**Kick-off: enclosed benchtop pipetting robot**

Public health and university hospital laboratories are tendering for enclosed robots that set up PCR plates unattended, because hand pipetting is slow and contaminates samples. We plan 300 a year. Tender prices end near €25,000, so production cost must stay under €9,000.

- **Place:** a bench space 750 mm wide and 750 mm deep, mains plug not counted. A shelf hangs 1,200 mm above the bench, and the front must open under it. Mass at most 70 kg.
- **Work:** six ANSI/SLAS microplates (127.76 x 85.48 mm, wells 9 mm apart), used tips and spare pipetting tools inside. One-channel and eight-channel work, exchanged without a hand. Doses up to 300 µl, within 3 µl. Tips within 0.5 mm of the well's centre.
- **Motion:** 400 mm/s sideways, 300 mm/s front to rear, 100 mm/s vertically, with 1.2 kg at the tool mount.
- **Loads:** 115 N upward on the tool mount as tips are pressed on; 100 N downward on the front's handle.
- **Access:** at least 300 mm of free height over the plates.
- **Cleanliness:** H14-filtered air over the plates at 0.3 m/s or more, and UV-C disinfection between runs. Motion and UV must stop when the front opens, even after one fault.
- **Surroundings:** 15 to 35 °C, wiped daily with water-based disinfectant.
- **Supply:** 100 to 240 V through an IEC C14 inlet, 600 W at most. IEC 61010-1 applies.

We have our own machining, grinding, sheet-metal, welding and assembly shops. Outside suppliers cover all kinds of casting, forging, extrusion, stamping, moulding, forming and printing of plastics, springs, gears, glass, coatings and circuit boards.

**Design reasoning**

## What the brief fixes

Six plates, a bin and two tool stands fill a deck about 630 mm wide and 490 mm deep. Reaching every well, the bin and the stands takes strokes of 374, 342 and 217 mm. The hard load is 115 N upward with the tool at the front. The hard cost fact is 300 a year: large moulds don't pay.

## Choosing what moves

| Question | Chosen | Rejected, and why |
|---|---|---|
| Reaching the plates | arm cantilevered from a rear beam | Moving deck: 630 + 374 = 1,004 mm wide, over 750. Bridge with a front rail: another rail to buy and align, to save about 0.01 mm of arm bending |
| Dosing | passive tools, one piston motor in the head | A motor in each of three tools: three motors and power contacts |
| Holding height | self-locking screw | Belt: needs a brake |
| Front | hood sliding up in bowed posts | Top-hinged hood about 620 mm tall: swung up, it ends near 1,280 mm, over the shelf |
| Top shell | thermoformed | Injection mould of roughly €100,000: €110 a robot over three years |

## Keeping a 450 mm arm straight

The arm is a 6063 extrusion, a box 114 mm high with a 6 mm web under the Y rail. With I about 3.7 x 10⁶ mm⁴, 115 N at 452 mm bends it 115 x 452³ / (3 x 69,000 x 3.7 x 10⁶) = 0.014 mm. A hatch for motor and board opens the box near its root and costs torsional stiffness there; the twist under 115 N has to be worked out.

Two X rails stand 100 mm apart. The moment is 115 N x 0.47 m = 54 N m, so each block takes 540 N against a rating of 6.37 kN. The tool also stands 114 mm to the side of the blocks, which adds 13 N m in the plane of the rails; the blocks' moment rating must cover that.

The 12 mm uprights are slender sideways. As a bare portal 340 mm high, they give 120 / 437 = 0.27 mm at the X motor's 120 N peak. The rear panel is therefore screwed to both at four heights and braces them.

The X beam's ends lie in milled rebates. One rail of each axis lies against a milled ledge, and dowels square the arm, Z guide and head. Alignment comes mostly from machining; the lower X rail is set by hand, parallel to the upper one, and the Z screw's bearings to the Z rail.

## Force at each axis

| Axis | Drive | Needed | Available |
|---|---|---|---|
| X | 1.2 N m stepper, belt, 60 mm/turn | 9.2 kg x 4 m/s² = 37 N plus friction | 75 N rated |
| Y | 0.55 N m stepper, belt, 48 mm/turn | 4.2 kg x 4 m/s² = 17 N plus friction | 40 N |
| Z | 0.45 N m stepper, Tr8 x 2 | 115 N | 115 N |
| Piston | 0.095 N m stepper, M4 x 0.7 | up to 43 N of springs plus eight seals | 80 N |
| Lock | gear motor, 22:44 teeth | about 0.46 N m, estimated | 0.9 N m |
| Ejector | linear actuator | eight tips | 80 N; about 9 N a tip after the return springs |

The moving masses are estimates. Rated stepper forces hold to about a third of top speed, so acceleration must fall above that.

At 100 mm/s the Z screw turns at 3,000 rpm. A 40:20 belt lets the motor run at half that. The screw's lead angle is 5.2°, so it holds the head without power.

The steppers run without encoders, which serves the cost aim. X, Y and Z find their optical switches again after the hood was opened.

## Tools that lock by themselves

A hardened ring turns 90° under two lugs of the tool. Three nested wave springs draw the tool up with 3 x 40 = 120 N. Ejector stall and payload together pull 100 + 12 = 112 N. The 8 N between them is less than such springs usually vary, so their force has to be measured, and raised if it falls short. The ejector acts 26 mm off the axis, so the tool may lean within its pilot's 0.06 mm clearance while a tip comes off. That happens over the bin, not during a dose.

A 5 mm piston moving 18 mm displaces 19.6 x 18 = 353 µl. Springs keep nut and bearing on one side of their play. In the eight-channel tool the pistons float sideways to find their bores. Each head has 0.1 mm over its slot's lips, so a dragging seal can lag by 2 µl.

## Clean air, UV and the hood

The filter's window is 437 x 183 mm. At 100 m³/h air leaves it at 0.0278 / 0.080 = 0.35 m/s; 0.3 m/s there needs 86 m³/h. The window lies over the rear row of plates, except the last 14 mm at the right; spread over the whole deck, the air sinks at only 0.0278 / 0.31 = 0.09 m/s. Air leaves over the blue rear panel, where the arm comes through, so none enters from the electronics.

Hood and panes are acrylic, which is clear and stops UV-C. The hood has 3 mm of total side play for heat and damp. It weighs about 2.1 kg; two constant-force balancers lift 20 N, and felt brakes hold the rest. Each of two hood switches works its own relay, and either relay cuts drives and lamp.

## Materials and processes at 300 a year

| Pieces | Material | Process and what it asks |
|---|---|---|
| Base, side frames | A356 | sand cast; draft, ribs, milled seats |
| Deck, uprights, carriages, head blocks | 6061 | milled |
| X beam, Y beam, Z guide | 6063 | extruded; seats and ends milled |
| Liners, panels, covers, trays, tablet's holder | DC01 or 5052 | laser and brake; no tools of their own |
| Panes, hood | acrylic | laser; hood bent hot |
| Cap | ABS | thermoformed; draft, even wall |
| Pins, couplings, spindles | stainless 303 | turned, some milled |
| Lock ring | stainless 420 | turned, hobbed, hardened to 50 HRC |
| Sliders, guides, sleeves | acetal | milled or turned |
| Eight-channel shell and lid | PA12 | printed; snaps without a mould |
| Bin | PP | moulded; 2° draft |

Rails, belts, motors, lead screw, bearings, filter, fan, lamp, supply, computer and tablet are bought.

## Leads that roll with the arm

Eight-core high-flex ribbons carry power and data to a board on each axis. They roll in loops of 64, 20 and 17 mm radius, clipped at both ends. Only one ribbon therefore crosses each joint.

## Building it and getting back in

Uprights and X beam go on the base first, then X drive, arm, Z unit and the bench-built head. Deck, electronics, side frames, rear panel, roof, cap, tools, tablet's holder and hood follow. With the hood off, each post liner comes off inward by six screws, bringing balancer, switch and slider with it. The cap's shell lifts off after four screws.

## Check against the brief

The model doesn't yet have the changes asked for below before release: it still lacks the hood's electric lock, and still has the present window, filter, fan and cap, with the lamp in its old place.

| Target | Verdict |
|---|---|
| 300 a year | suited by processes with little tooling; the bin's mould is the exception. The hours a robot takes in our own shops have to be worked out |
| 750 x 750 mm | met: 331 + 346 = 677 wide, from the left front foot to the tablet's holder, and 647 deep with the handle at its foremost, or 677 with the tablet's lead behind. The robot alone is 662 over the front feet, so a tablet 178 mm wide doesn't fit on a stand in the 750 - 662 = 88 mm left, nor on the deck while six plates fill it. It therefore hangs flat, 16 mm thick, in a folded holder on the right side frame; for use it is lifted out and held in the hand |
| Under 1,200 mm, open | met: about 1,077 |
| 70 kg | met at the specified 55 kg; the sum of pieces may reach 60, to be weighed |
| Six plates, tips, spare tools | met: all wells, bin and stands lie within the strokes |
| One and eight channels, exchanged unattended | met by layout for one tool of each kind, as there are two stands; a third tool must be hung up by hand. Locking, and ejecting eight tips with 9 N each, to be tested |
| 300 µl | met: 353 |
| Within 3 µl | to be tested; lag uses up to 2 in the eight-channel tool |
| Within 0.5 mm | to be tested; a lost step shows only at the next homing, and a stepper that slips loses four, 4 x 60 / 200 = 1.2 mm in X, so the control must be made to home X and Y after each plate, and to report the plate as spoilt if steps were lost |
| Speeds with 1.2 kg | to be tested at top speed |
| 115 N at the mount | not shown: the Z drive's estimated 115 N equals the need, without reserve. It has to be measured, and the Z motor must grow if it gives less; eight tips to be tested |
| 100 N on the handle | to be tested; the slot ends see 50 / (4 x 2) = 6 MPa |
| 300 mm access | met with the arm parked at the left: 332 over the plates' tops, at the hood's corners. Where the arm stops over a plate, the Z guide hangs lower and leaves 200 at most, a miss: before release, the control must be made to park the arm before the hood is freed |
| H14 air, 0.3 m/s | filter met by its class, its seat to be leak-tested; speed missed over the front and middle rows, as 0.3 m/s is reached only at the filter's window, over the rear row. At 100 m³/h the air needs 155 + 25 + 6 = 186 Pa and the fan gives 180, so the flow will be slightly less. Before release, window, filter and fan must grow until all three rows get 0.3 m/s, and with them the cap, whose front now stands over the front row; the lamp needs another place. A window over all three rows, moved 15 mm to the right, takes 0.437 x 0.338 x 0.3 = 0.044 m³/s, about 160 m³/h, at its face, and if the air spreads over the whole deck on its way down, 0.31 x 0.3 = 0.093 m³/s, about 335 m³/h; filter, fan, cap and lamp have to be laid out together for that |
| UV-C, safe stop after one fault | safe stop missed: either relay cuts the power, but X and Y have no brakes and coast to rest, so the arm can hit a hand that reaches in. Before release, an electric lock must be added that stays shut without current and, even after one fault, frees the hood only after a delay longer than the longest coasting measured, as no encoder tells when both stand still. The coasting has to be measured, and the bolt's place in a post and a delay that survives one fault worked out. Relays and disinfection are to be tested |
| 15 to 35 °C, wiping | to be tested |
| 100 to 240 V, C14, 600 W | met: the 24 V side is fused at 8 A, 192 W |
| IEC 61010-1 | to be tested |
| €9,000 | not costed, which has to be done before release; served by the cantilever, open-loop steppers, shared piston motor and thermoformed cap |

design.py (build123d, millimetres) builds the pieces and their assembly, and ends with product, the parts list, where each made piece names the folder of its shop programs. Its other words: bodies: what moves as one, the first standing still; joins: how the copies of a body hold; joints: a tree, each at 0 in the pose drawn; stops: copies that meet at the end of a range; couples: gears, screws, belts and cables; followers: pushed along until they touch; springs: their two ends; cables: drawn only; order: each copy with the way it comes from, and how far; show: about six seconds of the product at work; yearly: how many are made in a year; spec: the ratings, loads, sizes and flows of such a product; drives: what moves each axis; tools: tool points with their payload. Part 1 of 6:

FILE: design.py
import functools
import math
from collections import namedtuple

from build123d import *


LEFT, RIGHT, FRONT, BACK, DOWN, UP = (-1, 0, 0), (1, 0, 0), (0, -1, 0), (0, 1, 0), (0, 0, -1), (0, 0, 1)
SIDES = (1, -1)
STANDING = (Align.CENTER, Align.CENTER, Align.MIN)
HANGING = (Align.CENTER, Align.CENTER, Align.MAX)
CUT = Mode.SUBTRACT

# ---------------------------------------------------------------- screws and common features
PITCH = {2: 0.4, 2.5: 0.45, 3: 0.5, 4: 0.7, 5: 0.8, 6: 1, 8: 1.25, 14: 1}  # ISO metric coarse, and M14 fine
CLEARANCE = {2: 2.4, 2.5: 2.9, 3: 3.4, 4: 4.5, 5: 5.5, 6: 6.6, 8: 9}
PRESS, SLIP, CLINCH_D = 0.02, 0.02, 4.2  # a dowel's holes are reamed so much under size in one piece and over size in the other; hole for an M3 clinch nut or standoff
CAP, BUTTON, SUNK, GRUB = "ISO4762", "ISO7380", "ISO10642", "ISO4026"
HEADS = {  # head diameter, head height, key
    CAP: {2: (3.8, 2, 1.5), 2.5: (4.5, 2.5, 2), 3: (5.5, 3, 2.5), 4: (7, 4, 3), 5: (8.5, 5, 4), 6: (10, 6, 5)},
    BUTTON: {3: (5.7, 1.65, 2), 4: (7.6, 2.2, 2.5), 5: (9.5, 2.75, 3)},
    SUNK: {3: (6.72, 1.86, 2), 4: (8.96, 2.48, 2.5)},
    GRUB: {2: (2, 0, 0.9), 3: (3, 0, 1.5), 4: (4, 0, 2)},
}
Screws = namedtuple("Screws", "kind d length grip seats")  # grip: what lies between the head's seat and the thread


def facing(way, *points):
    """Places at the points, with their z axis along way."""
    return [Plane(origin=p, z_dir=way).location for p in points]


def both(g):
    """The screws with their mirror images on the left side."""
    flip = lambda v: (-v.X, v.Y, v.Z)
    return g._replace(seats=g.seats + [facing(flip(seat.z_axis.direction), flip(seat.position))[0] for seat in g.seats])


def seen(g, *places):
    """The screws as they lie when their piece is put at each of the places."""
    return g._replace(seats=[place * seat for place in places for seat in g.seats])


def block(x, y, z, mode=Mode.ADD):
    with Locations((sum(x) / 2, sum(y) / 2, sum(z) / 2)):
        Box(abs(x[1] - x[0]), abs(y[1] - y[0]), abs(z[1] - z[0]), mode=mode)


def boss(seats, d, depth, start=0, mode=Mode.ADD):
    with Locations(*[seat * Pos(0, 0, -start) for seat in seats]):
        Cylinder(d / 2, depth - start, align=HANGING, mode=mode)


def bore(seats, d, depth, start=0):
    boss(seats, d, depth, start, CUT)


def lead_in(seats, d, size=0.5):
    with Locations(*seats):
        Cone(d / 2, d / 2 + size, size, align=HANGING, mode=CUT)


def tap(seats, d, depth, start=0):
    bore(seats, d, depth, start)
    bore(seats, d - PITCH[d], depth + 2 * PITCH[d], depth)


def clear(*groups):
    """Clearance holes for the screws, countersunk where their heads ask for it."""
    for g in groups:
        bore(g.seats, CLEARANCE[g.d], g.grip + 0.5, -0.5 * (g.kind != SUNK))
        if g.kind == SUNK:
            lead_in(g.seats, CLEARANCE[g.d], (HEADS[SUNK][g.d][0] - CLEARANCE[g.d]) / 2)


def counterbore(g, depth):
    bore(g.seats, HEADS[g.kind][g.d][0] + 1, 0, -depth)
    clear(g)


def thread(*groups, through=0):
    """Tapped holes for the screws: blind, or through a wall of that thickness."""
    for g in groups:
        if through:
            bore(g.seats, g.d, g.grip + through, g.grip)
        else:
            tap(g.seats, g.d, round(g.length + 2 * PITCH[g.d], 1), g.grip)


def slots(g, along, travel, sunk=0):
    """Slots in which the screws can be shifted, with room for their heads over the depth sunk."""
    for wide, deep in [(CLEARANCE[g.d], -g.grip)] + [(HEADS[g.kind][g.d][0] + 1, sunk)] * bool(sunk):
        with BuildSketch(*[Plane(seat.position, x_dir=along, z_dir=seat.z_axis.direction) for seat in g.seats]) as sketch:
            SlotCenterToCenter(travel, wide)
        extrude(sketch.sketch, amount=deep, mode=CUT)


def behind(g, wall=0):
    """Where the screws' nuts lie, behind a wall of that thickness."""
    return [seat * Pos(0, 0, -g.grip - wall) * Rot(180, 0, 0) for seat in g.seats]


def clinch(g, wall):
    bore(behind(g, wall), CLINCH_D, wall)


def outline(points, plane=Plane.XY):
    """A polygon; a third number at a corner rounds it."""
    with BuildSketch(plane) as sketch:
        Polygon(*[p[:2] for p in points], align=None)
        for p in points:
            if len(p) > 2:
                fillet(sketch.vertices().sort_by_distance((*p[:2], 0))[0], p[2])
    return sketch.sketch


def oblong(u, v, r):
    return [(u[0], v[0], r), (u[1], v[0], r), (u[1], v[1], r), (u[0], v[1], r)]


def prism(points, axis, span, mode=Mode.ADD):
    """The outline drawn out along X (points are y, z), Y (x, z) or Z (x, y)."""
    plane, way = {"X": (Plane.YZ.offset(span[0]), RIGHT), "Y": (Plane.XZ.offset(-span[0]), BACK), "Z": (Plane.XY.offset(span[0]), UP)}[axis]
    extrude(outline(points, plane), amount=span[1] - span[0], dir=way, mode=mode)


def turned(profile, mode=Mode.ADD):
    """A half section of (radius, z) revolved about z."""
    revolve(outline(profile, Plane.XZ), Axis.Z, mode=mode)


def folded(path, t, axis, span, r=None):
    """A strip of sheet along the path of its middle plane, with an inside radius of one thickness unless a corner gives its own."""
    r, points = r or t, [Vector(*p[:2]) for p in path]
    ways = [(b - a).normalized() for a, b in zip(points, points[1:])]
    faces = []
    for side in SIDES:
        face = []
        for k, p in enumerate(points):
            a, b = ways[max(k - 1, 0)], ways[min(k, len(ways) - 1)]
            q = p + Vector(-a.Y - b.Y, a.X + b.X) * (side * t / 2 / (1 + a.dot(b)))
            turn = a.cross(b).Z
            face.append((q.X, q.Y, (path[k][2] if len(path[k]) > 2 else r) + t * (side * turn < 0)) if abs(turn) > 1e-6 else (q.X, q.Y))
        faces.append(face)
    prism(faces[0] + faces[1][::-1], axis, span)


@functools.cache
def make_screw(kind, d, length):
    head, high, key = HEADS[kind][d]
    with BuildPart() as screw:
        if kind == CAP:
            turned([(0, -length), (d / 2, -length), (d / 2, 0), (head / 2, 0), (head / 2, high), (0, high)])
        elif kind == BUTTON:
            turned([(0, -length), (d / 2, -length), (d / 2, 0), (head / 2, 0), (head / 2, 0.25 * high), (0.4 * head, 0.7 * high), (0.27 * head, high), (0, high)])
        elif kind == SUNK:
            turned([(0, -length), (d / 2, -length), (d / 2, -high), (head / 2, 0), (0, 0)])
        else:
            Cylinder(d / 2, length, align=HANGING)
        with BuildSketch(Plane.XY.offset(high * (kind != SUNK))):
            RegularPolygon(key / 2, 6, major_radius=False)
        extrude(amount=-0.4 * d, mode=CUT)
    return screw.part


def screw(g):
    return make_screw(g.kind, g.d, g.length)


# ---------------------------------------------------------------- case: origin on the bench, under the middle of the front
HALF, REAR, TOP = 325, 600, 663
DECK_Z, DECK_T = 115, 10
SEAT_Z = DECK_Z - DECK_T  # milled pads of the base
BASE_BOTTOM, BASE_FLOOR, BASE_WALL, BASE_DRAFT, BASE_FILLET = 25, 102, 5, 1.5, 3
BASE_FRONT, NOTCH_X, NOTCH_Y, RIM_X = 19, 301, 61, 316
SIDE_ARCH = [(100, BASE_BOTTOM), (315, 49), (530, BASE_BOTTOM)]
FRONT_ARCH = [(-272, BASE_BOTTOM), (0, 78), (272, BASE_BOTTOM)]
BIN_AT, BIN_OPENING, BIN_CORNER, WELL_Z, WELL_HOLE = (-174, 116), (212, 138), 20, 65, (110, 76)
WELL_DRAINS = facing(UP, *[(BIN_AT[0] + s * 62, BIN_AT[1], WELL_Z) for s in SIDES])
FOOT_AT = [(s * x, y) for s in SIDES for x, y in ((302, 78), (280, 560))]
FOOT_BOSS = 18
RIBS_X, RIBS_Y, RIB_HIGH = (-30, 150), (250, 400, 497), 18

BOW_R, BOW_Y, BOW_Z = 3500, 3488, 460  # the posts and the hood are arcs about this centre
POST_DEEP, POST_X, CORNER_R, BEAM_LOW, FRAME_WALL, FRAME_ROUND, FRAME_LIP = 51, 302, 35, 606, 4.5, 3.5, 13
PANE_T, PANE_X = 3, 321
SILL = [(NOTCH_Y - 1, 88), (290, 107), (517, 111)]  # lower edge of the side panes
SEAM = [(517, DECK_Z), (499, TOP)]  # where the white rear covers begin
LINER_T, ROOF_T, HOOD_T = 2, 4, 4
LINER_X = POST_X - LINER_T
COVER_T, CAST_GAP = 1.5, 1  # covers and panes keep that far off the raw casting


def bow(z, inset=0):
    """The point at height z on the arc that lies inset behind the posts' front."""
    return BOW_Y - math.sqrt((BOW_R - inset) ** 2 - (z - BOW_Z) ** 2), z


def on_bow(x, z, inset=0, way=1):
    """A place on that arc, facing out of the front (way 1) or into the case (way -1)."""
    y = bow(z, inset)[0]
    return Plane(origin=(x, y, z), x_dir=RIGHT, z_dir=(0, way * (y - BOW_Y), way * (z - BOW_Z))).location


def seam(z):
    (y0, z0), (y1, z1) = SEAM
    return y0 + (y1 - y0) * (z - z0) / (z1 - z0)


UPRIGHT_X, UPRIGHT_Y, UPRIGHT_TOP = (POST_X, POST_X + 12), (524, 596), TOP - ROOF_T
PANEL_Y, PANEL_HALF, PANEL_TOP = 503, 297, 484
DECK_SCREWS = Screws(CAP, 4, 14, 8, facing(DOWN, *[(x, y, SEAT_Z - 8) for x, y in ((-270, 225), (-270, 470), (10, 55), (10, 330), (10, 470), (250, 140), (200, 470), (-272, 33), (272, 33))]))
UPRIGHT_SCREWS = Screws(CAP, 6, 20, 8, facing(DOWN, *[(s * sum(UPRIGHT_X) / 2, y, SEAT_Z - 8) for s in SIDES for y in (534, 584)]))
UPRIGHT_DOWEL, UPRIGHT_DOWEL_Y = (6, 12), 559  # a notch across each upright's foot stands on it
UPRIGHT_DOWELS = facing(UP, *[(s * sum(UPRIGHT_X) / 2, UPRIGHT_DOWEL_Y, SEAT_Z) for s in SIDES])
PANEL_PEGS, PEG = facing(UP, *[(s * 200, PANEL_Y + 16, SEAT_Z) for s in SIDES]), (4, 12)  # the blue panel lifts off them
BASE_EARTH_SCREWS = Screws(BUTTON, 4, 8, 1, facing(UP, (-170, 575, SEAT_Z + 1)))
PADS = [seat.position for seat in DECK_SCREWS.seats + PANEL_PEGS + BASE_EARTH_SCREWS.seats]
BASE_CABLE_HOLES = facing(UP, *[(s * 245, 570, BASE_FLOOR) for s in SIDES])
DECK_DOWELS = facing(UP, *[DECK_SCREWS.seats[k].position + (7.5, 0, DECK_SCREWS.grip) for k in (1, 5)])
DECK_LINE, DECK_SLOT = (DECK_DOWELS[1].position - DECK_DOWELS[0].position).normalized(), (3, PEG[0] + 0.03, 6)  # the second dowel stands in a slot that points at the first: travel, width, depth
POST_PAD_Y, POST_PAD_LOW, POST_LUG, POST_CABLE_AT = (26, 46), 38, 7, (38, 67)  # each post is bolted to a milled pad of the base


def inside_skirt(y, z):
    """The point on the inner face of the base's wall behind the right post."""
    return NOTCH_X - 4.05 - BASE_DRAFT * (1 + (z - BASE_BOTTOM) / (BASE_FLOOR - BASE_WALL - BASE_BOTTOM)), y, z


POST_SCREWS = Screws(CAP, 5, 20, 6.5, facing(LEFT, inside_skirt(36, 48), inside_skirt(36, 86)))
POST_CABLE_HOLES = [facing((-s, 0, 0), (s * inside_skirt(*POST_CABLE_AT)[0], *POST_CABLE_AT))[0] for s in SIDES]
BUSH_D = (8, 12)  # holes for the cable bushes
PAD_D = 24


def base_plan(z, inset):
    x, n, f, ny, r = HALF - inset, NOTCH_X - inset, BASE_FRONT + inset, NOTCH_Y + inset, REAR - inset
    return outline([(-n, f, 3), (n, f, 3), (n, ny, 0.5 + inset), (x, ny, 2), (x, r, 6), (-x, r, 6), (-x, ny, 2), (-n, ny, 0.5 + inset)], Plane.XY.offset(z))


def bin_plan(z, grow):
    (x, y), (w, d) = BIN_AT, BIN_OPENING
    return outline(oblong((x - w / 2 - grow, x + w / 2 + grow), (y - d / 2 - grow, y + d / 2 + grow), BIN_CORNER + grow), Plane.XY.offset(z))


def bin_well():
    with BuildPart() as well:
        loft([bin_plan(WELL_Z, -2), bin_plan(BASE_FLOOR, 0)])
        fillet(well.edges().group_by(Axis.Z)[0], BASE_FILLET)
    return well.part


def well_hole(z, grow):
    return outline(oblong(*[(c - w / 2 - grow, c + w / 2 + grow) for c, w in zip(BIN_AT, WELL_HOLE)], 6), Plane.XY.offset(z))


def arch(points, plane, below):
    with BuildSketch(plane) as sketch:
        with BuildLine():
            ThreePointArc(*points)
            Polyline(points[2], (points[2][0], below), (points[0][0], below), points[0])
        make_face()
    return sketch.sketch


@functools.cache
def base_casting(stock=0):
    """The base as it leaves the sand, with that much stock on its pads."""
    under = BASE_FLOOR - BASE_WALL
    with BuildPart() as room:
        loft([base_plan(BASE_BOTTOM, BASE_DRAFT + 4), base_plan(under, 2 * BASE_DRAFT + 4)])
        fillet(room.edges().group_by(Axis.Z)[-1], BASE_FILLET)
        loft([bin_plan(WELL_Z - BASE_WALL, 2.5), bin_plan(under - BASE_FILLET, 4.4), bin_plan(under, 4.4 + BASE_FILLET)], ruled=True, mode=CUT)
        for x, y in FOOT_AT:
            spans = lambda r: (sorted((x - math.copysign(r, x), math.copysign(HALF, x))), (NOTCH_Y - 12, y + r)) if y < REAR / 2 else ((x - r, x + r), (y - r, y + r))
            loft([outline(oblong(*spans(FOOT_BOSS / 2 + g), 8), Plane.XY.offset(z)) for z, g in ((BASE_BOTTOM, 0), (under, 1.5))], mode=CUT)
        half = [(7, under + 1), (7, under), (2.5, under, BASE_FILLET), (1.8, under - RIB_HIGH)]
        for places, axis, span in ((RIBS_X, "Y", (0, REAR)), (RIBS_Y, "X", (-HALF, HALF))):
            for c in places:
                prism([(c + u, *more) for u, *more in half] + [(c - u, *more) for u, *more in half[::-1]], axis, span, CUT)
    with BuildPart() as recess:
        loft([outline(oblong((-RIM_X - g, RIM_X + g), (0, UPRIGHT_Y[1] + 12), 4), Plane.XY.offset(z)) for z, g in ((BASE_FLOOR, 0), (DECK_Z, 0.4))])
        fillet(recess.edges().group_by(Axis.Z)[0], 2.5)
    with BuildPart() as base:
        loft([base_plan(BASE_BOTTOM, BASE_DRAFT), base_plan(BASE_FLOOR, 0)])
        loft([outline(oblong((-HALF + g, HALF - g), (NOTCH_Y + g, REAR - g), 6), Plane.XY.offset(z)) for z, g in ((BASE_FLOOR, 0.05), (DECK_Z, 0.4))])
        add(recess.part, mode=CUT)
        add(room.part, mode=CUT)
        add(bin_well(), mode=CUT)
        loft([well_hole(WELL_Z - BASE_WALL, 0), well_hole(WELL_Z, 0.2)], mode=CUT)
        for s in SIDES:
            extrude(arch(SIDE_ARCH, Plane.YZ.offset(s * (HALF - 12)), 0), amount=15, dir=(s, 0, 0), mode=CUT)
        extrude(arch(FRONT_ARCH, Plane.XZ, 0), amount=BASE_FRONT + 10, dir=BACK, mode=CUT)
        with Locations(*[(p.X, p.Y, BASE_FLOOR) for p in PADS]):
            Cone(PAD_D / 2, PAD_D / 2 - 0.5, SEAT_Z + stock - BASE_FLOOR, align=STANDING)
        for s in SIDES:
            extrude(outline(oblong(sorted((s * (UPRIGHT_X[0] - 4), s * (RIM_X + 2))), (UPRIGHT_Y[0] - 2, UPRIGHT_Y[1] + 1), 2), Plane.XY.offset(BASE_FLOOR)), amount=SEAT_Z + stock - BASE_FLOOR, dir=UP, taper=3)
            extrude(arch(SILL, Plane.YZ.offset(s * PANE_X), DECK_Z + 5), amount=10, dir=(s, 0, 0), mode=CUT)
            pad = lambda g: oblong(sorted((s * (NOTCH_X - 4), s * (POST_X + stock + g * bool(stock)))), (POST_PAD_Y[0] - g, POST_PAD_Y[1] + g), 0)
            loft([outline([p[:2] for p in pad(g)], Plane.XY.offset(z)) for z, g in ((POST_PAD_LOW, 0), (BASE_FLOOR, BASE_DRAFT))], ruled=True)
    return base.part


def make_base():
    with BuildPart() as base:
        add(base_casting())
        clear(DECK_SCREWS, UPRIGHT_SCREWS)
        bore(UPRIGHT_DOWELS, UPRIGHT_DOWEL[0] - PRESS, 8)
        thread(BASE_EARTH_SCREWS, through=8)
        bore(PANEL_PEGS + DECK_DOWELS, PEG[0] - PRESS, 8)
        bore(BASE_CABLE_HOLES, BUSH_D[0], BASE_WALL)
        bore(WELL_DRAINS, 4.5, BASE_WALL)
        bore(POST_CABLE_HOLES, BUSH_D[0], 9, -1)
        bore(both(POST_SCREWS).seats, CLEARANCE[5], 9, -1)
        tap(facing(DOWN, *[(x, y, BASE_BOTTOM) for x, y in FOOT_AT]), 8, 26)
    return base.part


CAP_WALL, CAP_FRONT, CAP_HALF, CAP_CORNER, CAP_DRAFT, CAP_GAP = 2.8, 151, 279, 60, 11, 0.2
CAP_FLARE_R, CAP_FLARE_START = 180, 378
CAP_FLARE_CENTRE = Vector(CAP_HALF + CAP_FLARE_R, CAP_FLARE_START)
CAP_FLARE = [CAP_FLARE_CENTRE + Vector(-CAP_FLARE_R, 0).rotate(Axis.Z, -a) for a in (0, 27, 54)]
CAP_CREASE, CAP_ROUND, CAP_CREASE_RISE, CAP_BEVEL = 731, 8, 5.6, 30  # height at the front, radius, and degrees
CAP_CROWN, CAP_BLEND = [(130, 729), (300, 759), (530, 773)], 14
CAP_HOOP = [(TOP - 12, 323.5, 598.5), (690, 320, 593), (715, 313, 582), (744, 300, 560), (761, 287, 538), (778, 262, 490)]  # z, half width, rear
CAP_GROOVES, CAP_GROOVE_W, CAP_GROOVE_DEEP = [362 + 21 * k for k in range(6)], 10, 1.2
CAP_VENTS, CAP_VENT_D = facing(BACK, *[(x, REAR, TOP + z) for x in range(-252, 253, 14) for z in (11, 25)]), 11  # the fan's intake, 7,000 mm2


def cap_ring(inset, lean_plane):
    """The cap's plan drawn in by inset, as it lies on that plane."""
    half, front, r = CAP_HALF - inset, CAP_FRONT + inset, CAP_CORNER - inset * 0.8
    o, n = lean_plane.origin, lean_plane.z_dir
    at = lambda x, y: Vector(x, y, o.Z - (y - o.Y) * n.Y / n.Z)
    sides = []
    for s in SIDES:
        flare = [at(s * p.X, p.Y) for p in (q + (q - CAP_FLARE_CENTRE) * (inset / CAP_FLARE_R) for q in CAP_FLARE)]
        corner = [at(s * (half - r + r * math.sin(math.radians(a))), front + r - r * math.cos(math.radians(a))) for a in (0, 45, 90)]
        end = at(flare[2].X, REAR + 60)
        sides.append((corner[0], end, [Edge.make_three_point_arc(*corner), Edge.make_line(corner[2], flare[0]), Edge.make_three_point_arc(*flare), Edge.make_line(flare[2], end)]))
    (a0, a1, right), (b0, b1, left) = sides
    return Wire([Edge.make_line(b0, a0), *right, Edge.make_line(a1, b1), *left[::-1]])


@functools.cache
def cap_body(wall, foot):
    """The cap's outer body, or the room that lies wall inside it, from the height foot up."""
    draft, bevel = math.radians(CAP_DRAFT), math.radians(CAP_BEVEL)
    rise = (0, -math.sin(math.radians(CAP_CREASE_RISE)), math.cos(math.radians(CAP_CREASE_RISE)))
    drop = wall * math.tan((math.pi / 2 - draft - bevel) / 2)
    side = lambda z: wall / math.cos(draft) + (z - TOP) * math.tan(draft)
    crease = side(CAP_CREASE - drop)
    rings = [*[cap_ring(side(z), Plane.XY.offset(z)) for z in sorted({foot, TOP})], cap_ring(crease, Plane((0, CAP_FRONT + crease, CAP_CREASE - drop), z_dir=rise)),
             cap_ring(crease + 22 / math.tan(bevel), Plane((0, CAP_FRONT + crease, CAP_CREASE - drop + 22), z_dir=rise))]
    hoop = []
    for k, (z, half, rear) in enumerate(CAP_HOOP):
        a, b = CAP_HOOP[max(k - 1, 0)], CAP_HOOP[min(k + 1, len(CAP_HOOP) - 1)]
        across, back = (wall * math.hypot(1, (b[i] - a[i]) / (b[0] - a[0])) for i in (1, 2))
        hoop.append(outline(oblong((across - half, half - across), (100, rear - back), 14 + 6 * k - wall), Plane.XY.offset(z)))
    crown = Edge.make_three_point_arc(*[(y, z - wall) for y, z in CAP_CROWN])
    centre, radius = crown.arc_center, crown.radius
    groove_r = CAP_GROOVE_W ** 2 / 8 / CAP_GROOVE_DEEP + CAP_GROOVE_DEEP / 2 + wall
    with BuildPart() as body:
        add(Solid.make_loft(rings, ruled=True))
        fillet([e for e in body.edges() if rings[-2].distance_to(e @ 0.5) < 0.01 and (e @ 0.5).Y < CAP_FLARE[2].Y], CAP_ROUND - wall)
        with BuildSketch(Plane.YZ), Locations(centre):
            Circle(radius)
        extrude(amount=HALF + 20, both=True, mode=Mode.INTERSECT)
        top = body.faces().filter_by(GeomType.CYLINDER).sort_by(SortBy.AREA)[-1]
        fillet([e for e in top.edges() if (e @ 0.5).Y < CAP_FLARE[2].Y], CAP_BLEND - wall)
        loft(hoop, mode=Mode.INTERSECT)
        with BuildSketch(Plane.YZ), Locations(*[(y, centre.Y + math.sqrt((radius + groove_r - CAP_GROOVE_DEEP) ** 2 - (y - centre.X) ** 2)) for y in CAP_GROOVES]):
            Circle(groove_r)
        extrude(amount=HALF + 20, both=True, mode=CUT)
    return body.part


def make_cap_shell():
    with BuildPart() as cap:
        add(cap_body(0, TOP))
        add(cap_body(CAP_WALL, TOP - 10), mode=CUT)
        split(bisect_by=Plane.XY.offset(TOP + CAP_GAP))
        bore(CAP_VENTS, CAP_VENT_D, 25)
    return cap.part


def frame_outline(inset, x):
    """The L of post and top beam on the plane at x, drawn in by inset."""
    low, end = BASE_BOTTOM + inset, lambda z: (seam(z) - 1 - inset, z)
    with BuildSketch(Plane.YZ.offset(x)) as sketch:
        with BuildLine():
            ThreePointArc(bow(low, inset), bow(BOW_Z, inset), bow(TOP - inset, inset))
            Polyline(bow(TOP - inset, inset), end(TOP - inset), end(BEAM_LOW + inset), bow(BEAM_LOW + inset, POST_DEEP - inset))
            ThreePointArc(bow(BEAM_LOW + inset, POST_DEEP - inset), bow(BOW_Z, POST_DEEP - inset), bow(90, POST_DEEP - inset))
            Polyline(bow(90, POST_DEEP - inset), (NOTCH_Y - inset, low), bow(low, inset))
        make_face()
        fillet(sketch.vertices().sort_by_distance((0, TOP, 0))[0], CORNER_R - inset)
    return sketch.sketch


POST_LINER_AT = [bow(z, 41) for z in (125, 186, 296, 416, 519, 588)]
LINER_AT = POST_LINER_AT + [(y, BEAM_LOW + 10) for y in (170, 320, 470)]
LUG_R = 5.5
CORNER_NOTCH = (16, 8, 30)  # in the inner edge of each post's rounded top: wide, deep, and degrees up from the front
CORNER_NOTCH_AT = Location((POST_X, bow(TOP - CORNER_R)[0] + CORNER_R, TOP - CORNER_R), (-CORNER_NOTCH[2], 0, 0)) * Pos(0, FRAME_WALL / 2 - CORNER_R, 0)
LINER_SCREWS = Screws(SUNK, 3, 8, LINER_T, facing(LEFT, *[(LINER_X, y, z) for y, z in LINER_AT]))


@functools.cache
def frame_casting(stock=0):
    """The right side frame as it leaves the sand, with that much stock on its open side; the parting lies at the pane's seat."""
    inner, floor, lean = POST_X - stock, HALF - FRAME_WALL, lambda x: (x - POST_X) * math.tan(math.radians(BASE_DRAFT))
    with BuildPart() as room:
        loft([frame_outline(FRAME_WALL + lean(x), x) for x in (inner, floor)], ruled=True)
        fillet(room.edges().group_by(Axis.X)[-1], 2)
        for y, z in LINER_AT:
            lug = lambda r: [(y - r, z - r, r - 1), (y + 10, z - r), (y + 10, z + r), (y - r, z + r, r - 1)] if z < BEAM_LOW else [(y - r, z + r, r - 1), (y - r, z - 9), (y + r, z - 9), (y + r, z + r, r - 1)]
            loft([outline(lug(LUG_R + lean(x)), Plane.YZ.offset(x)) for x in (inner, floor)], ruled=True, mode=CUT)
        for _, y, z in (seat.position for seat in POST_SCREWS.seats):
            lug = lambda r: [(bow(z)[0], z - r), (y + r, z - r, r - 1), (y + r, z + r, r - 1), (bow(z)[0], z + r)]
            loft([outline(lug(POST_LUG + lean(x)), Plane.YZ.offset(x)) for x in (inner, floor)], ruled=True, mode=CUT)
    with BuildPart() as frame:
        extrude(frame_outline(0, PANE_X), amount=HALF - PANE_X, dir=RIGHT)
        fillet([e for e in frame.edges().group_by(Axis.X)[-1] if e.center().Y < 25 and e.center().Z > 100 or e.center().Z > TOP - 1], FRAME_ROUND)
        loft([frame_outline(lean(PANE_X) - lean(inner), inner), frame_outline(0, PANE_X)], ruled=True)
        with BuildSketch(Plane.YZ.offset(PANE_X)):
            with BuildLine():
                low, high = DECK_Z + 1, BEAM_LOW - FRAME_LIP
                ThreePointArc(bow(low, POST_DEEP - 2), bow(BOW_Z, POST_DEEP - 2), bow(BEAM_LOW + 2, POST_DEEP - 2))
                Polyline(bow(BEAM_LOW + 2, POST_DEEP - 2), (seam(BEAM_LOW) - 3, BEAM_LOW + 2), (seam(BEAM_LOW) - 3, high), bow(high, POST_DEEP + FRAME_LIP))
                ThreePointArc(bow(high, POST_DEEP + FRAME_LIP), bow(BOW_Z, POST_DEEP + FRAME_LIP), bow(low, POST_DEEP + FRAME_LIP))
                Line(bow(low, POST_DEEP + FRAME_LIP), bow(low, POST_DEEP - 2))
            make_face()
        extrude(amount=FRAME_WALL, dir=LEFT)
        add(room.part, mode=CUT)
    return frame.part


def side_frame():
    with BuildPart() as frame:
        add(frame_casting())
        thread(LINER_SCREWS, POST_SCREWS)
        with Locations(CORNER_NOTCH_AT):
            Box(2 * CORNER_NOTCH[1], 4 * FRAME_WALL, CORNER_NOTCH[0], mode=CUT)
    return frame.part


def make_right_frame():
    with BuildPart() as frame:
        add(side_frame())
        thread(TABLET_HOLDER_SCREWS)
    return frame.part


def make_left_frame():
    with BuildPart() as frame:
        mirror(side_frame(), Plane.YZ)
    return frame.part


# ---------------------------------------------------------------- hood
HOOD_LOW, HOOD_ARCH, HOOD_HIGH, HOOD_FLAT, HOOD_CURL = 44, 97, 625, 5, 38
# The hood has SIDE_PLAY at each post, 3 in all, against 1.5 that 10 K and damp air add to the sheet; its sprung brake pads keep it in the middle.
SIDE_PLAY, TAPE, TAPE_Z = 1.5, (0.7, 16, 8), 621.5
# Each edge of the sheet lies in a bowed channel, the stile, which takes the screws' heads and carries the raised hood: 30 N at its top bend the stiles with 85 MPa and the sheet with under 2.
STILE_WIDE, STILE_FRONT, STILE_REAR, STILE_WEB, STILE_TOP = 12, 3, 1.5, 1.2, 612
STILE_X, STILE_BACK = LINER_X - TAPE[0] - SIDE_PLAY, HOOD_T + 0.1 + STILE_REAR
STILE_T, HOOD_HALF = STILE_FRONT + STILE_BACK, STILE_X - STILE_WEB - 0.2
STILE = [(-STILE_WIDE, STILE_FRONT), (0, STILE_FRONT), (0, -STILE_BACK), (-STILE_WIDE, -STILE_BACK), (-STILE_WIDE, STILE_REAR - STILE_BACK), (-STILE_WEB, STILE_REAR - STILE_BACK), (-STILE_WEB, 0), (-STILE_WIDE, 0)]
SLIDER_Z, SLIDER_X, SLIDER_LONG, SLIDER_DEEP, SLIDER_WIDE, SLOT_INSET, SLOT_W = 153, 291, 50, 28, 19.5, 17, 6.6
SLIDER_FACE = LINER_X - SIDE_PLAY - SLIDER_X
GUIDE_Z, GUIDE_D, GUIDE_LONG = 603, 16, 10
HANDLE_D, HANDLE_HALF, HANDLE_RISE, HANDLE_OUT, STANDOFF_X, STANDOFF_Z, STANDOFF_D = 12, 210, 30, 25, 160, 93, 9
HANDLE_R = (HANDLE_HALF ** 2 + HANDLE_RISE ** 2) / 2 / HANDLE_RISE
HANDLE_AT = on_bow(0, STANDOFF_Z)
SLIDER_AT = [on_bow(s * SLIDER_X, SLIDER_Z, STILE_BACK + 0.07) * Rot(0, 0, 90 - 90 * s) for s in SIDES]
SLIDER_SCREWS = Screws(BUTTON, 3, 16, STILE_T, facing(UP, (0, -14, STILE_T + 0.05), (0, 14, STILE_T + 0.05)))
HANDLE_SCREWS = Screws(BUTTON, 4, 30, HOOD_T, facing(DOWN, *[(s * STANDOFF_X, 0, -HOOD_T) for s in SIDES]))
BRAKE_PAD, BRAKE_SQUEEZE, BRAKE_SPRING = (10, 8), 0.3, (9.4, 0.9, 11, 22)  # a felt plug slides in each slider, and its spring presses it on the liner with 17 N
BRAKE_DEEP = BRAKE_SPRING[2] + BRAKE_PAD[1] - BRAKE_SQUEEZE - SIDE_PLAY
BRAKE_AT = facing(RIGHT, (SLIDER_FACE, 0, -21))[0]
TONGUE_T, TONGUE_LONG, TAB_T, MAGNET = 6, 17, 1, (4, 10, 3)
ANCHOR = facing(DOWN, (19, 0, STILE_BACK - SLOT_INSET - TONGUE_T / 2))[0]  # on the tongue inside the post: the spring's end tab and the switch's magnet
ANCHOR_SCREWS = Screws(BUTTON, 3, 10, TAB_T + MAGNET[2], [ANCHOR * Pos(0, 0, TAB_T + MAGNET[2])])
GUIDE_AT = (LINER_X, *bow(GUIDE_Z, STILE_BACK + GUIDE_D / 2 + 0.2))
GUIDE_SCREWS = Screws(CAP, 3, 10, 6, facing(LEFT, (GUIDE_AT[0] - 6, *GUIDE_AT[1:])))
# Each balancer has two strips of 15 x 0.22 and 5 N on a drum of 36: they are bent by 0.7%, and if one of the four breaks the brake pads (10 N) still hold the hood.
BALANCER_D, BALANCER_WIDE = 41, 17  # over the wound strips, and over the flanges
BALANCER_AT = (POST_X, *bow(634.5, SLOT_INSET + (BALANCER_D + 1) / 2))
# A glide at each lower corner and a strip of glide tape at the top of each post guide the open hood over 135, so that it doesn't jam when pulled at one side.
GLIDE_D, GLIDE_T, GLIDE_SPIGOT, GLIDE_Z = 15, 2.5, 6, 72
GLIDE_AT = [on_bow(s * (LINER_X - SIDE_PLAY - GLIDE_D / 2), GLIDE_Z, STILE_BACK + 0.01) for s in SIDES]
GLIDE_SCREWS = Screws(BUTTON, 3, 10, STILE_FRONT + 0.2, facing(UP, (0, 0, STILE_T + 0.01)))
TAPE_AT = [on_bow(s * (LINER_X - TAPE[0] / 2), TAPE_Z, 1.5 + TAPE[2] / 2) for s in SIDES]
BALANCER_SCREWS = Screws(BUTTON, 4, 10, LINER_T, facing(LEFT, (LINER_X, *BALANCER_AT[1:])))
REED_AT, REED_HOLES, REED_FLANGE = (POST_X, *bow(SLIDER_Z - 5, 38.5)), 14, 3
REED_SCREWS = Screws(BUTTON, 3, 8, LINER_T + REED_FLANGE, facing(LEFT, *[(LINER_X, REED_AT[1], REED_AT[2] + s * REED_HOLES / 2) for s in SIDES]))
# As the hood shuts, a clear fork under each end of its curl drops over a pin in the post: the top can't be pulled open while the switches read shut.
CATCH_AT, CATCH_PIN, CATCH_PLAY, HOOK_X = (LINER_X, 20, 648), (5, 12), 0.5, 292
CATCH_SCREWS = Screws(SUNK, 3, 10, LINER_T, facing(RIGHT, (POST_X, *CATCH_AT[1:])))
HOOK_SLOT = CATCH_PIN[0] / 2 + CATCH_PLAY
HOOK = [(-8.5, 20), (-8.5, -7, 1), (-5.5, -7, 1), (-HOOK_SLOT, -2.5), (-HOOK_SLOT, 5, 2), (HOOK_SLOT, 5, 2), (HOOK_SLOT, -2.5), (8, -11, 1), (11, -11, 1), (11, 20)]  # backward and along the travel, from the pin


def bow_angle(z, inset):
    return math.asin((z - BOW_Z) / (BOW_R - inset))


HOOD_LIFT = math.degrees(bow_angle(GUIDE_Z, STILE_BACK + GUIDE_D / 2) - bow_angle(SLIDER_Z, STILE_BACK) - (SLIDER_LONG + GUIDE_D) / 2 / (BOW_R - STILE_BACK - GUIDE_D / 2))
HOOD_LEAN = bow_angle(HOOD_HIGH, 0)
CURL_AT = Vector(bow(HOOD_HIGH)) + Vector(HOOD_CURL, HOOD_FLAT).rotate(Axis.Z, -math.degrees(HOOD_LEAN))
STILE_AT, STILE_SWEEP = on_bow(STILE_X, HOOD_LOW), math.degrees(bow_angle(STILE_TOP, 0) - bow_angle(HOOD_LOW, 0))


def make_hood():
    inward = Vector(math.cos(HOOD_LEAN), -math.sin(HOOD_LEAN))
    around = lambda a, inset: (BOW_Y - (BOW_R - inset) * math.cos(a), BOW_Z + (BOW_R - inset) * math.sin(a))
    low = bow_angle(HOOD_LOW - 5, 0)
    with BuildPart() as hood:
        with BuildSketch(Plane.YZ):
            with BuildLine():
                for inset in (0, HOOD_T):
                    r = HOOD_CURL - inset
                    ThreePointArc(around(low, inset), around(0, inset), around(HOOD_LEAN, inset))
                    Line(around(HOOD_LEAN, inset), CURL_AT - inward * r)
                    RadiusArc(CURL_AT - inward * r, CURL_AT + Vector(0, r), r)
                    Line(CURL_AT + Vector(0, r), CURL_AT + Vector(HOOD_T, r))
                Line(around(low, 0), around(low, HOOD_T))
                Line(CURL_AT + Vector(HOOD_T, HOOD_CURL), CURL_AT + Vector(HOOD_T, HOOD_CURL - HOOD_T))
            make_face()
        extrude(amount=HOOD_HALF, both=True)
        middle = (HOOD_LOW + HOOD_ARCH) / 2
        edge = [(-LINER_X, HOOD_LOW - middle), (0, HOOD_ARCH - middle), (LINER_X, HOOD_LOW - middle)]
        extrude(arch(edge, Plane(on_bow(0, middle)), -60), amount=12, both=True, mode=CUT)
        bore(seen(SLIDER_SCREWS, *SLIDER_AT).seats, 4, STILE_T)
        bore(seen(HANDLE_SCREWS, HANDLE_AT).seats, 4.6, HOOD_T + 1, -1)
        bore(seen(GLIDE_SCREWS, *GLIDE_AT).seats, GLIDE_SPIGOT + 0.2, STILE_T)
    return hood.part


def make_right_stile():
    slider, glide = seen(SLIDER_SCREWS, SLIDER_AT[0]), seen(GLIDE_SCREWS, GLIDE_AT[0])
    with BuildPart() as stile:
        revolve(outline(STILE, Plane(STILE_AT * Rot(90, 0, 0))), Axis((0, BOW_Y, BOW_Z), LEFT), STILE_SWEEP)
        clear(slider, glide)
        bore(slider.seats, 4, STILE_T + 1, STILE_FRONT + 1)
        bore(glide.seats, GLIDE_SPIGOT + 0.2, STILE_T + 1, STILE_FRONT + 1)
    return stile.part


def make_left_stile():
    with BuildPart() as stile:
        mirror(make_right_stile(), Plane.YZ)
    return stile.part


def make_hood_hook():
    lean = bow_angle(CATCH_AT[2], 0)
    with BuildPart() as hook:
        extrude(outline(HOOK, Plane((0, *CATCH_AT[1:]), x_dir=(0, math.cos(lean), -math.sin(lean)), z_dir=RIGHT)), amount=HOOD_T / 2, both=True)
        boss(facing(RIGHT, (HOOD_T, CURL_AT.X, CURL_AT.Y)), 2 * (HOOD_CURL - HOOD_T), 2 * HOOD_T, mode=Mode.INTERSECT)
    return hook.part


HANDLE_SEATS = facing(DOWN, *[(s * STANDOFF_X, 0, HANDLE_OUT - HANDLE_D / 2) for s in SIDES])
HANDLE_CENTRE, HANDLE_SWEEP = -math.sqrt(HANDLE_R ** 2 - STANDOFF_X ** 2), 2 * math.degrees(math.asin(HANDLE_HALF / HANDLE_R))
HANDLE_CUP = 7


def make_handle():
    with BuildPart() as handle:
        with BuildSketch(Plane((-HANDLE_HALF, HANDLE_CENTRE + HANDLE_R - HANDLE_RISE, HANDLE_OUT), z_dir=(HANDLE_R - HANDLE_RISE, HANDLE_HALF, 0))):
            Circle(HANDLE_D / 2)
        revolve(axis=Axis((0, HANDLE_CENTRE, 0), DOWN), revolution_arc=HANDLE_SWEEP)
        tap(HANDLE_SEATS, 4, 8.2)
        lead_in(HANDLE_SEATS, 4, (HANDLE_CUP - 4) / 2)
    return handle.part


STANDOFF_LONG = HANDLE_OUT - HANDLE_D / 2
HANDLE_STANDOFF = [(2.25, 0), (STANDOFF_D / 2, 0), (STANDOFF_D / 2, STANDOFF_LONG - 1), (2.6, STANDOFF_LONG + 0.9), (2.25, STANDOFF_LONG + 0.9)]
HOOD_GUIDE = [(CLEARANCE[3] / 2, 0), (GUIDE_D / 2, 0), (GUIDE_D / 2, GUIDE_LONG - 2), (GUIDE_D / 2 - 2, GUIDE_LONG), (3.5, GUIDE_LONG), (3.5, 6), (CLEARANCE[3] / 2, 6)]
HOOD_GLIDE = [(1.5, -GLIDE_T), (GLIDE_D / 2 - 0.5, -GLIDE_T), (GLIDE_D / 2, 0.5 - GLIDE_T), (GLIDE_D / 2, 0), (GLIDE_SPIGOT / 2, 0), (GLIDE_SPIGOT / 2, STILE_BACK - 0.6), (GLIDE_SPIGOT / 2 - 0.4, STILE_BACK - 0.2), (1.5, STILE_BACK - 0.2)]


def make_hood_glide():
    with BuildPart() as glide:
        turned(HOOD_GLIDE)
    return glide.part


def make_glide_tape():
    with BuildPart() as tape:
        Box(*TAPE)
    return tape.part


def make_handle_standoff():
    with BuildPart() as standoff:
        turned(HANDLE_STANDOFF)
    return standoff.part


def make_hood_guide():
    with BuildPart() as guide:
        turned(HOOD_GUIDE)
    return guide.part


def make_slider():
    middle = STILE_BACK - SLOT_INSET
    with BuildPart() as slider:
        prism(oblong((-SLIDER_LONG / 2, SLIDER_LONG / 2), (-SLIDER_DEEP, 0), 1), "X", (SLIDER_FACE - SLIDER_WIDE, SLIDER_FACE))
        prism(oblong((-SLIDER_LONG / 2, SLIDER_LONG / 2), (middle - TONGUE_T / 2, middle + TONGUE_T / 2), 1), "X", (SLIDER_FACE, SLIDER_FACE + TONGUE_LONG))
        thread(SLIDER_SCREWS)
        thread(ANCHOR_SCREWS, through=TONGUE_T)
        bore([BRAKE_AT], BRAKE_PAD[0] + 0.2, BRAKE_DEEP)
    return slider.part


def make_brake_pad():
    with BuildPart() as pad:
        Cylinder(BRAKE_PAD[0] / 2, BRAKE_PAD[1], align=STANDING)
    return pad.part


def make_brake_spring():
    return spring_tube(*BRAKE_SPRING)


def make_spring_tab():
    with BuildPart() as tab:
        prism(oblong((-5, 5), (-8, 8), 2), "Z", (0, TAB_T))
        bore(facing(UP, (0, 0, TAB_T)), CLEARANCE[3], TAB_T)
    return tab.part


def make_balancer():
    r, wide = BALANCER_D / 2, BALANCER_WIDE
    with BuildPart() as spool:
        turned([(2, 0), (r + 1, 0), (r + 1, 0.8), (r, 0.8), (r, wide - 0.8), (r + 1, wide - 0.8), (r + 1, wide), (2, wide)])
    return spool.part


def make_hood_switch():
    with BuildPart() as switch:
        block((0, REED_FLANGE), (-10.5, 3.5), (-11.5, 11.5))
        block((0, 5.9), (-10.5, -4), (-11.5, 11.5))
        bore(facing(LEFT, *[(0, 0, s * REED_HOLES / 2) for s in SIDES]), 3.2, REED_FLANGE)
    return switch.part


# ---------------------------------------------------------------- liners, uprights, panes and panels
ROOF_FRONT, ROOF_WING = 37, (506, 320)
LINER_TAIL_SCREWS = Screws(BUTTON, 4, 10, LINER_T, facing(LEFT, (LINER_X, 552, 618), (LINER_X, 534, 635)))
# The post liners carry balancer, hood switch, guide and slider. With the hood off, each comes off inward by its six screws; no pane or tape is touched.
LINER_LOW, LINER_TOP, LINER_JOINT, LINER_END = DECK_Z + 1, UPRIGHT_TOP - 2 * LINER_T, 58, 562
BAR_Z, BAR_T = (450, 472), 2
BAR_SCREWS = Screws(BUTTON, 4, 10, BAR_T, facing(LEFT, *[(POST_X - BAR_T, y, sum(BAR_Z) / 2) for y in (532, 548)]))
PANEL_SCREWS = Screws(BUTTON, 3, 6, COVER_T, facing(FRONT, *[(x, PANEL_Y - COVER_T, 458) for x in (-288, -96, 96, 288)]))
REAR_Y = UPRIGHT_Y[1] + COVER_T
REAR_SCREWS = Screws(BUTTON, 4, 12, 2 * COVER_T, facing(BACK, *[(sum(UPRIGHT_X) / 2, REAR_Y + COVER_T, z) for z in (150, 300, 420, 630)]))
ROOF_SCREWS = Screws(BUTTON, 5, 16, ROOF_T, facing(UP, (sum(UPRIGHT_X) / 2, 536, TOP)))
TRAY_X, TRAY_Y, LINER_FLANGE, LINER_TAB = 258, (202, 470), 18, 12  # the cap's tray is screwed through the roof to tabs of both liners, and ties the frames together
TRAY_SCREWS = Screws(BUTTON, 4, 10, LINER_T + ROOF_T, facing(DOWN, *[(s * TRAY_X, y, UPRIGHT_TOP - LINER_T) for s in SIDES for y in TRAY_Y]))
PANE_STOP = (15, 1.5, 474)  # leg, wall and length of the angle behind each side pane's rear edge
SEAM_LEAN = math.atan2(SEAM[0][0] - SEAM[1][0], SEAM[1][1] - SEAM[0][1])
SEAM_AT = Location((0, *SEAM[0]), (math.degrees(SEAM_LEAN), 0, 0))
PANE_STOP_AT = [SEAM_AT * Location((s * PANE_X, 0, 2), (0, 0, turn)) for s, turn in zip(SIDES, (180, -90))]
RACK_Y, RACK_Z = 541, (125, 375)
RACK_SCREWS = Screws(CAP, 3, 16, 12, facing(RIGHT, *[(UPRIGHT_X[1], RACK_Y + 14, z) for z in (145, 355)]))
UPRIGHT_EARTH_SCREWS = Screws(BUTTON, 4, 8, 1, facing(LEFT, (POST_X - 1, 578, 395)))
X_BEAM_Y, X_BEAM_Z, X_BEAM_PORTS = (566, 595), (445, 594), [(582, 455), (582, 584)]
# The X beam's ends lie in milled rebates, its rail seats against their shoulders; each shoulder is cut in one set-up with its upright's foot and notch.
REBATE_DEEP, REBATE_R, REBATE_TOP, FOOT_NOTCH = 2, 5, 605, (UPRIGHT_DOWEL[0] + SLIP, 8)
X_BEAM_HALF = POST_X + REBATE_DEEP
X_BEAM_SCREWS = Screws(BUTTON, 5, 25, UPRIGHT_X[1] - X_BEAM_HALF, facing(RIGHT, *[(UPRIGHT_X[1], y, z) for y, z in X_BEAM_PORTS]))
X_STOP_AT, X_STOP_D = (545, 491), 20  # where the X buffers meet the left upright and the stop on the right one
X_STOP_SCREWS = Screws(CAP, 6, 25, 12, facing(RIGHT, (UPRIGHT_X[1], *X_STOP_AT)))
DISC_AT, DISC_D, DISC_HUB = (547, 643), 58, 12

SIDE_DISC = [(0, -2), (DISC_HUB / 2 - 0.6, -2), (DISC_HUB / 2 - 0.1, -1.5), (DISC_HUB / 2 - 0.1, 0), (DISC_D / 2, 0), (DISC_D / 2, 3), (DISC_D / 2 - 1.5, 4.5), (0, 4.5)]


def make_right_post_liner():
    end = LINER_JOINT - 0.5
    with BuildPart() as liner:
        with BuildSketch(Plane.YZ.offset(LINER_X)):
            with BuildLine():
                ThreePointArc(bow(LINER_LOW, 1), bow(BOW_Z, 1), bow(LINER_TOP, 1))
                Polyline(bow(LINER_TOP, 1), (end, LINER_TOP), (end, BEAM_LOW), bow(BEAM_LOW, POST_DEEP))
                ThreePointArc(bow(BEAM_LOW, POST_DEEP), bow(BOW_Z, POST_DEEP), bow(LINER_LOW, POST_DEEP))
                Line(bow(LINER_LOW, POST_DEEP), bow(LINER_LOW, 1))
            make_face()
            fillet(vertices().sort_by_distance((0, LINER_TOP, 0))[0], CORNER_R - 8)
        extrude(amount=LINER_T, dir=RIGHT)
        start = Plane(SLIDER_AT[0] * Pos(0, -SLIDER_LONG / 2, 0))
        low = [start.from_local_coords((0, 0, STILE_BACK - SLOT_INSET + s * SLOT_W / 2)) for s in SIDES]
        with BuildSketch(Plane.YZ.offset(LINER_X)):
            with BuildLine():
                for s, p in zip(SIDES, low):
                    ThreePointArc((p.Y, p.Z), bow(BOW_Z, SLOT_INSET - s * SLOT_W / 2), bow(GUIDE_Z - 7, SLOT_INSET - s * SLOT_W / 2))
                Line(*[(p.Y, p.Z) for p in low])
                Line(*[bow(GUIDE_Z - 7, SLOT_INSET - s * SLOT_W / 2) for s in SIDES])
            make_face()
        extrude(amount=LINER_T, dir=RIGHT, mode=CUT)
        clear(LINER_SCREWS, BALANCER_SCREWS, REED_SCREWS, CATCH_SCREWS)
        clinch(GUIDE_SCREWS, LINER_T)
    return liner.part


def make_left_post_liner():
    with BuildPart() as liner:
        mirror(make_right_post_liner(), Plane.YZ)
    return liner.part


def make_right_liner():
    mid = POST_X - LINER_T / 2
    with BuildPart() as liner:
        block((LINER_X, POST_X), (LINER_JOINT, LINER_END), (BEAM_LOW, LINER_TOP))
        folded([(mid, LINER_TOP - 5), (mid, UPRIGHT_TOP - LINER_T / 2), (POST_X - LINER_FLANGE, UPRIGHT_TOP - LINER_T / 2)], LINER_T, "Y", (LINER_JOINT, 495))
        for y in TRAY_Y:
            prism(oblong((TRAY_X - 8, POST_X - LINER_FLANGE + 5), (y - LINER_TAB, y + LINER_TAB), 4), "Z", (UPRIGHT_TOP - LINER_T, UPRIGHT_TOP))
        clear(LINER_SCREWS, LINER_TAIL_SCREWS, TRAY_SCREWS)
    return liner.part


def make_left_liner():
    with BuildPart() as liner:
        mirror(make_right_liner(), Plane.YZ)
    return liner.part


def upright_bar():
    shoulder, seat, rear, r = X_BEAM_Y[0], X_BEAM_Z[0], UPRIGHT_Y[1] + 1, REBATE_R
    with BuildPart() as upright:
        block(UPRIGHT_X, UPRIGHT_Y, (SEAT_Z, UPRIGHT_TOP))
        prism([(shoulder, REBATE_TOP, r), (shoulder, seat - r), (shoulder + 2 * r, seat - r), (shoulder + 2 * r, seat), (rear, seat), (rear, REBATE_TOP)], "X", (POST_X, X_BEAM_HALF), CUT)
        bore(facing(LEFT, (POST_X, shoulder + r, seat - r)), 2 * r, REBATE_DEEP)
        with BuildSketch(Plane.YZ.offset(POST_X)), Locations((UPRIGHT_DOWEL_Y, SEAT_Z)):
            SlotOverall(2 * FOOT_NOTCH[1], FOOT_NOTCH[0], rotation=90)
        extrude(amount=UPRIGHT_X[1] - POST_X, mode=CUT)
        thread(UPRIGHT_SCREWS, REAR_SCREWS, ROOF_SCREWS)
        thread(LINER_TAIL_SCREWS, BAR_SCREWS, UPRIGHT_EARTH_SCREWS, through=12)
        clear(RACK_SCREWS, X_BEAM_SCREWS)
    return upright.part


def make_right_upright():
    with BuildPart() as upright:
        add(upright_bar())
        clear(X_STOP_SCREWS)
    return upright.part


def make_left_upright():
    with BuildPart() as upright:
        mirror(upright_bar(), Plane.YZ)
    return upright.part


def make_panel_bar():
    x, y = POST_X - BAR_T / 2, PANEL_Y + BAR_T / 2
    with BuildPart() as bar:
        folded([(-x, 556), (-x, y), (x, y), (x, 556)], BAR_T, "Z", BAR_Z)
        clear(both(BAR_SCREWS))
        clinch(PANEL_SCREWS, BAR_T)
        for p in (seat.position for seat in X_TENSION_SCREWS.seats):  # ways for the key to the X belt's tensioner
            prism(oblong((p.X - 2.5, p.X + 2.5), (p.Z - 10, p.Z + 2.5), 2), "Y", (PANEL_Y, PANEL_Y + BAR_T), CUT)
    return bar.part


def make_blue_panel():
    x, y, z = PANEL_HALF - COVER_T / 2, PANEL_Y - COVER_T / 2, SEAT_Z + COVER_T / 2
    with BuildPart() as panel:
        block((-PANEL_HALF + 3, PANEL_HALF - 3), (PANEL_Y - COVER_T, PANEL_Y), (SEAT_Z + 3, PANEL_TOP))
        folded([(-x, y + 14), (-x, y), (x, y), (x, y + 14)], COVER_T, "Z", (SEAT_Z + 6, BAR_Z[0] - DECK_T - 4))
        folded([(y, z + 10), (y, z), (y + 24, z)], COVER_T, "X", (-PANEL_HALF + 6, PANEL_HALF - 6))
        bore(PANEL_SCREWS.seats, 4, COVER_T)
        bore(PANEL_PEGS, PEG[0] + 1, 0, -COVER_T)
    return panel.part


def make_right_corner_cover():
    x, inner, r, low = HALF - COVER_T / 2, UPRIGHT_X[0] + 1, 2 * COVER_T, DECK_Z + CAST_GAP
    long = (TOP - DECK_Z) / math.cos(SEAM_LEAN)
    with BuildPart() as flange:
        folded([(x, r + 5), (x, COVER_T / 2), (inner, COVER_T / 2)], COVER_T, "Z", (CAST_GAP + 0.5, long - 0.5))
    with BuildPart() as cover:
        folded([(x, REAR_Y - 20), (x, REAR_Y - COVER_T / 2, 4), (UPRIGHT_X[0], REAR_Y - COVER_T / 2)], COVER_T, "Z", (low, TOP))
        prism([(seam(low) + r + 0.01, low), (REAR_Y - 10, low), (REAR_Y - 10, TOP), (seam(TOP) + r + 0.01, TOP)], "X", (HALF - COVER_T, HALF))
        with Locations(SEAM_AT):
            add(flange.part)
        bore(REAR_SCREWS.seats, CLEARANCE[4], 5)
        bore(facing(RIGHT, (HALF, *DISC_AT)), DISC_HUB, COVER_T)
    return cover.part


def make_left_corner_cover():
    with BuildPart() as cover:
        mirror(make_right_corner_cover(), Plane.YZ)
    return cover.part


def make_side_disc():
    with BuildPart() as disc:
        turned(SIDE_DISC)
    return disc.part


def make_pane_stop():
    leg, wall, long = PANE_STOP
    with BuildPart() as angle:
        prism([(0, 0), (leg, 0), (leg, wall), (wall, wall), (wall, leg), (0, leg)], "Z", (0, long))
    return angle.part


def make_side_pane():
    sill, top = [(y, z + CAST_GAP) for y, z in SILL], BEAM_LOW - 0.5
    first, last = bow(sill[0][1], POST_DEEP + 1), (seam(DECK_Z) - 0.6, sill[2][1])
    with BuildPart() as pane:
        with BuildSketch(Plane.YZ):
            with BuildLine():
                ThreePointArc(first, sill[1], last)
                Polyline(last, (seam(top) - 0.6, top), bow(top, POST_DEEP + 1))
                ThreePointArc(bow(top, POST_DEEP + 1), bow(BOW_Z, POST_DEEP + 1), first)
            make_face()
        extrude(amount=PANE_T, dir=RIGHT)
    return pane.part


# The strap shuts the cassette's top, and a radial fan hangs under it in the room over the pleats. At 100 m3/h (0.35 m/s out of the window) the pleats take 155 Pa
# and the intake 25; the chamber stands at about 6 Pa, and its air leaves round the hood and, at 0.2 m/s, over the blue panel, so that none comes in from the electronics.
FILTER_Y, FILTER_SIZE, FILTER_PACK, FAN_D, FAN_T, FAN_INLET, FAN_FLANGE = 402, (457, 203, 69), 30, 138, 35, 100, 5
LAMP_Y, LAMP_LONG, LAMP_HIGH, BALLAST_Y = 235, 288, 18, 540
TRAY_T, BRACKET_T, BRACKET_LONG = 3, 2, 60
TRAY_Z = TOP + TRAY_T
GASKET_T, GASKET_W, FILTER_Z = 8, 10, TRAY_Z + 5.5  # the foam is squeezed by 31%
STRAP_Z = FILTER_Z + FILTER_SIZE[2] + COVER_T
REFLECTOR, REFLECTOR_T = (168, 28, 33), 1  # half length, half width, height
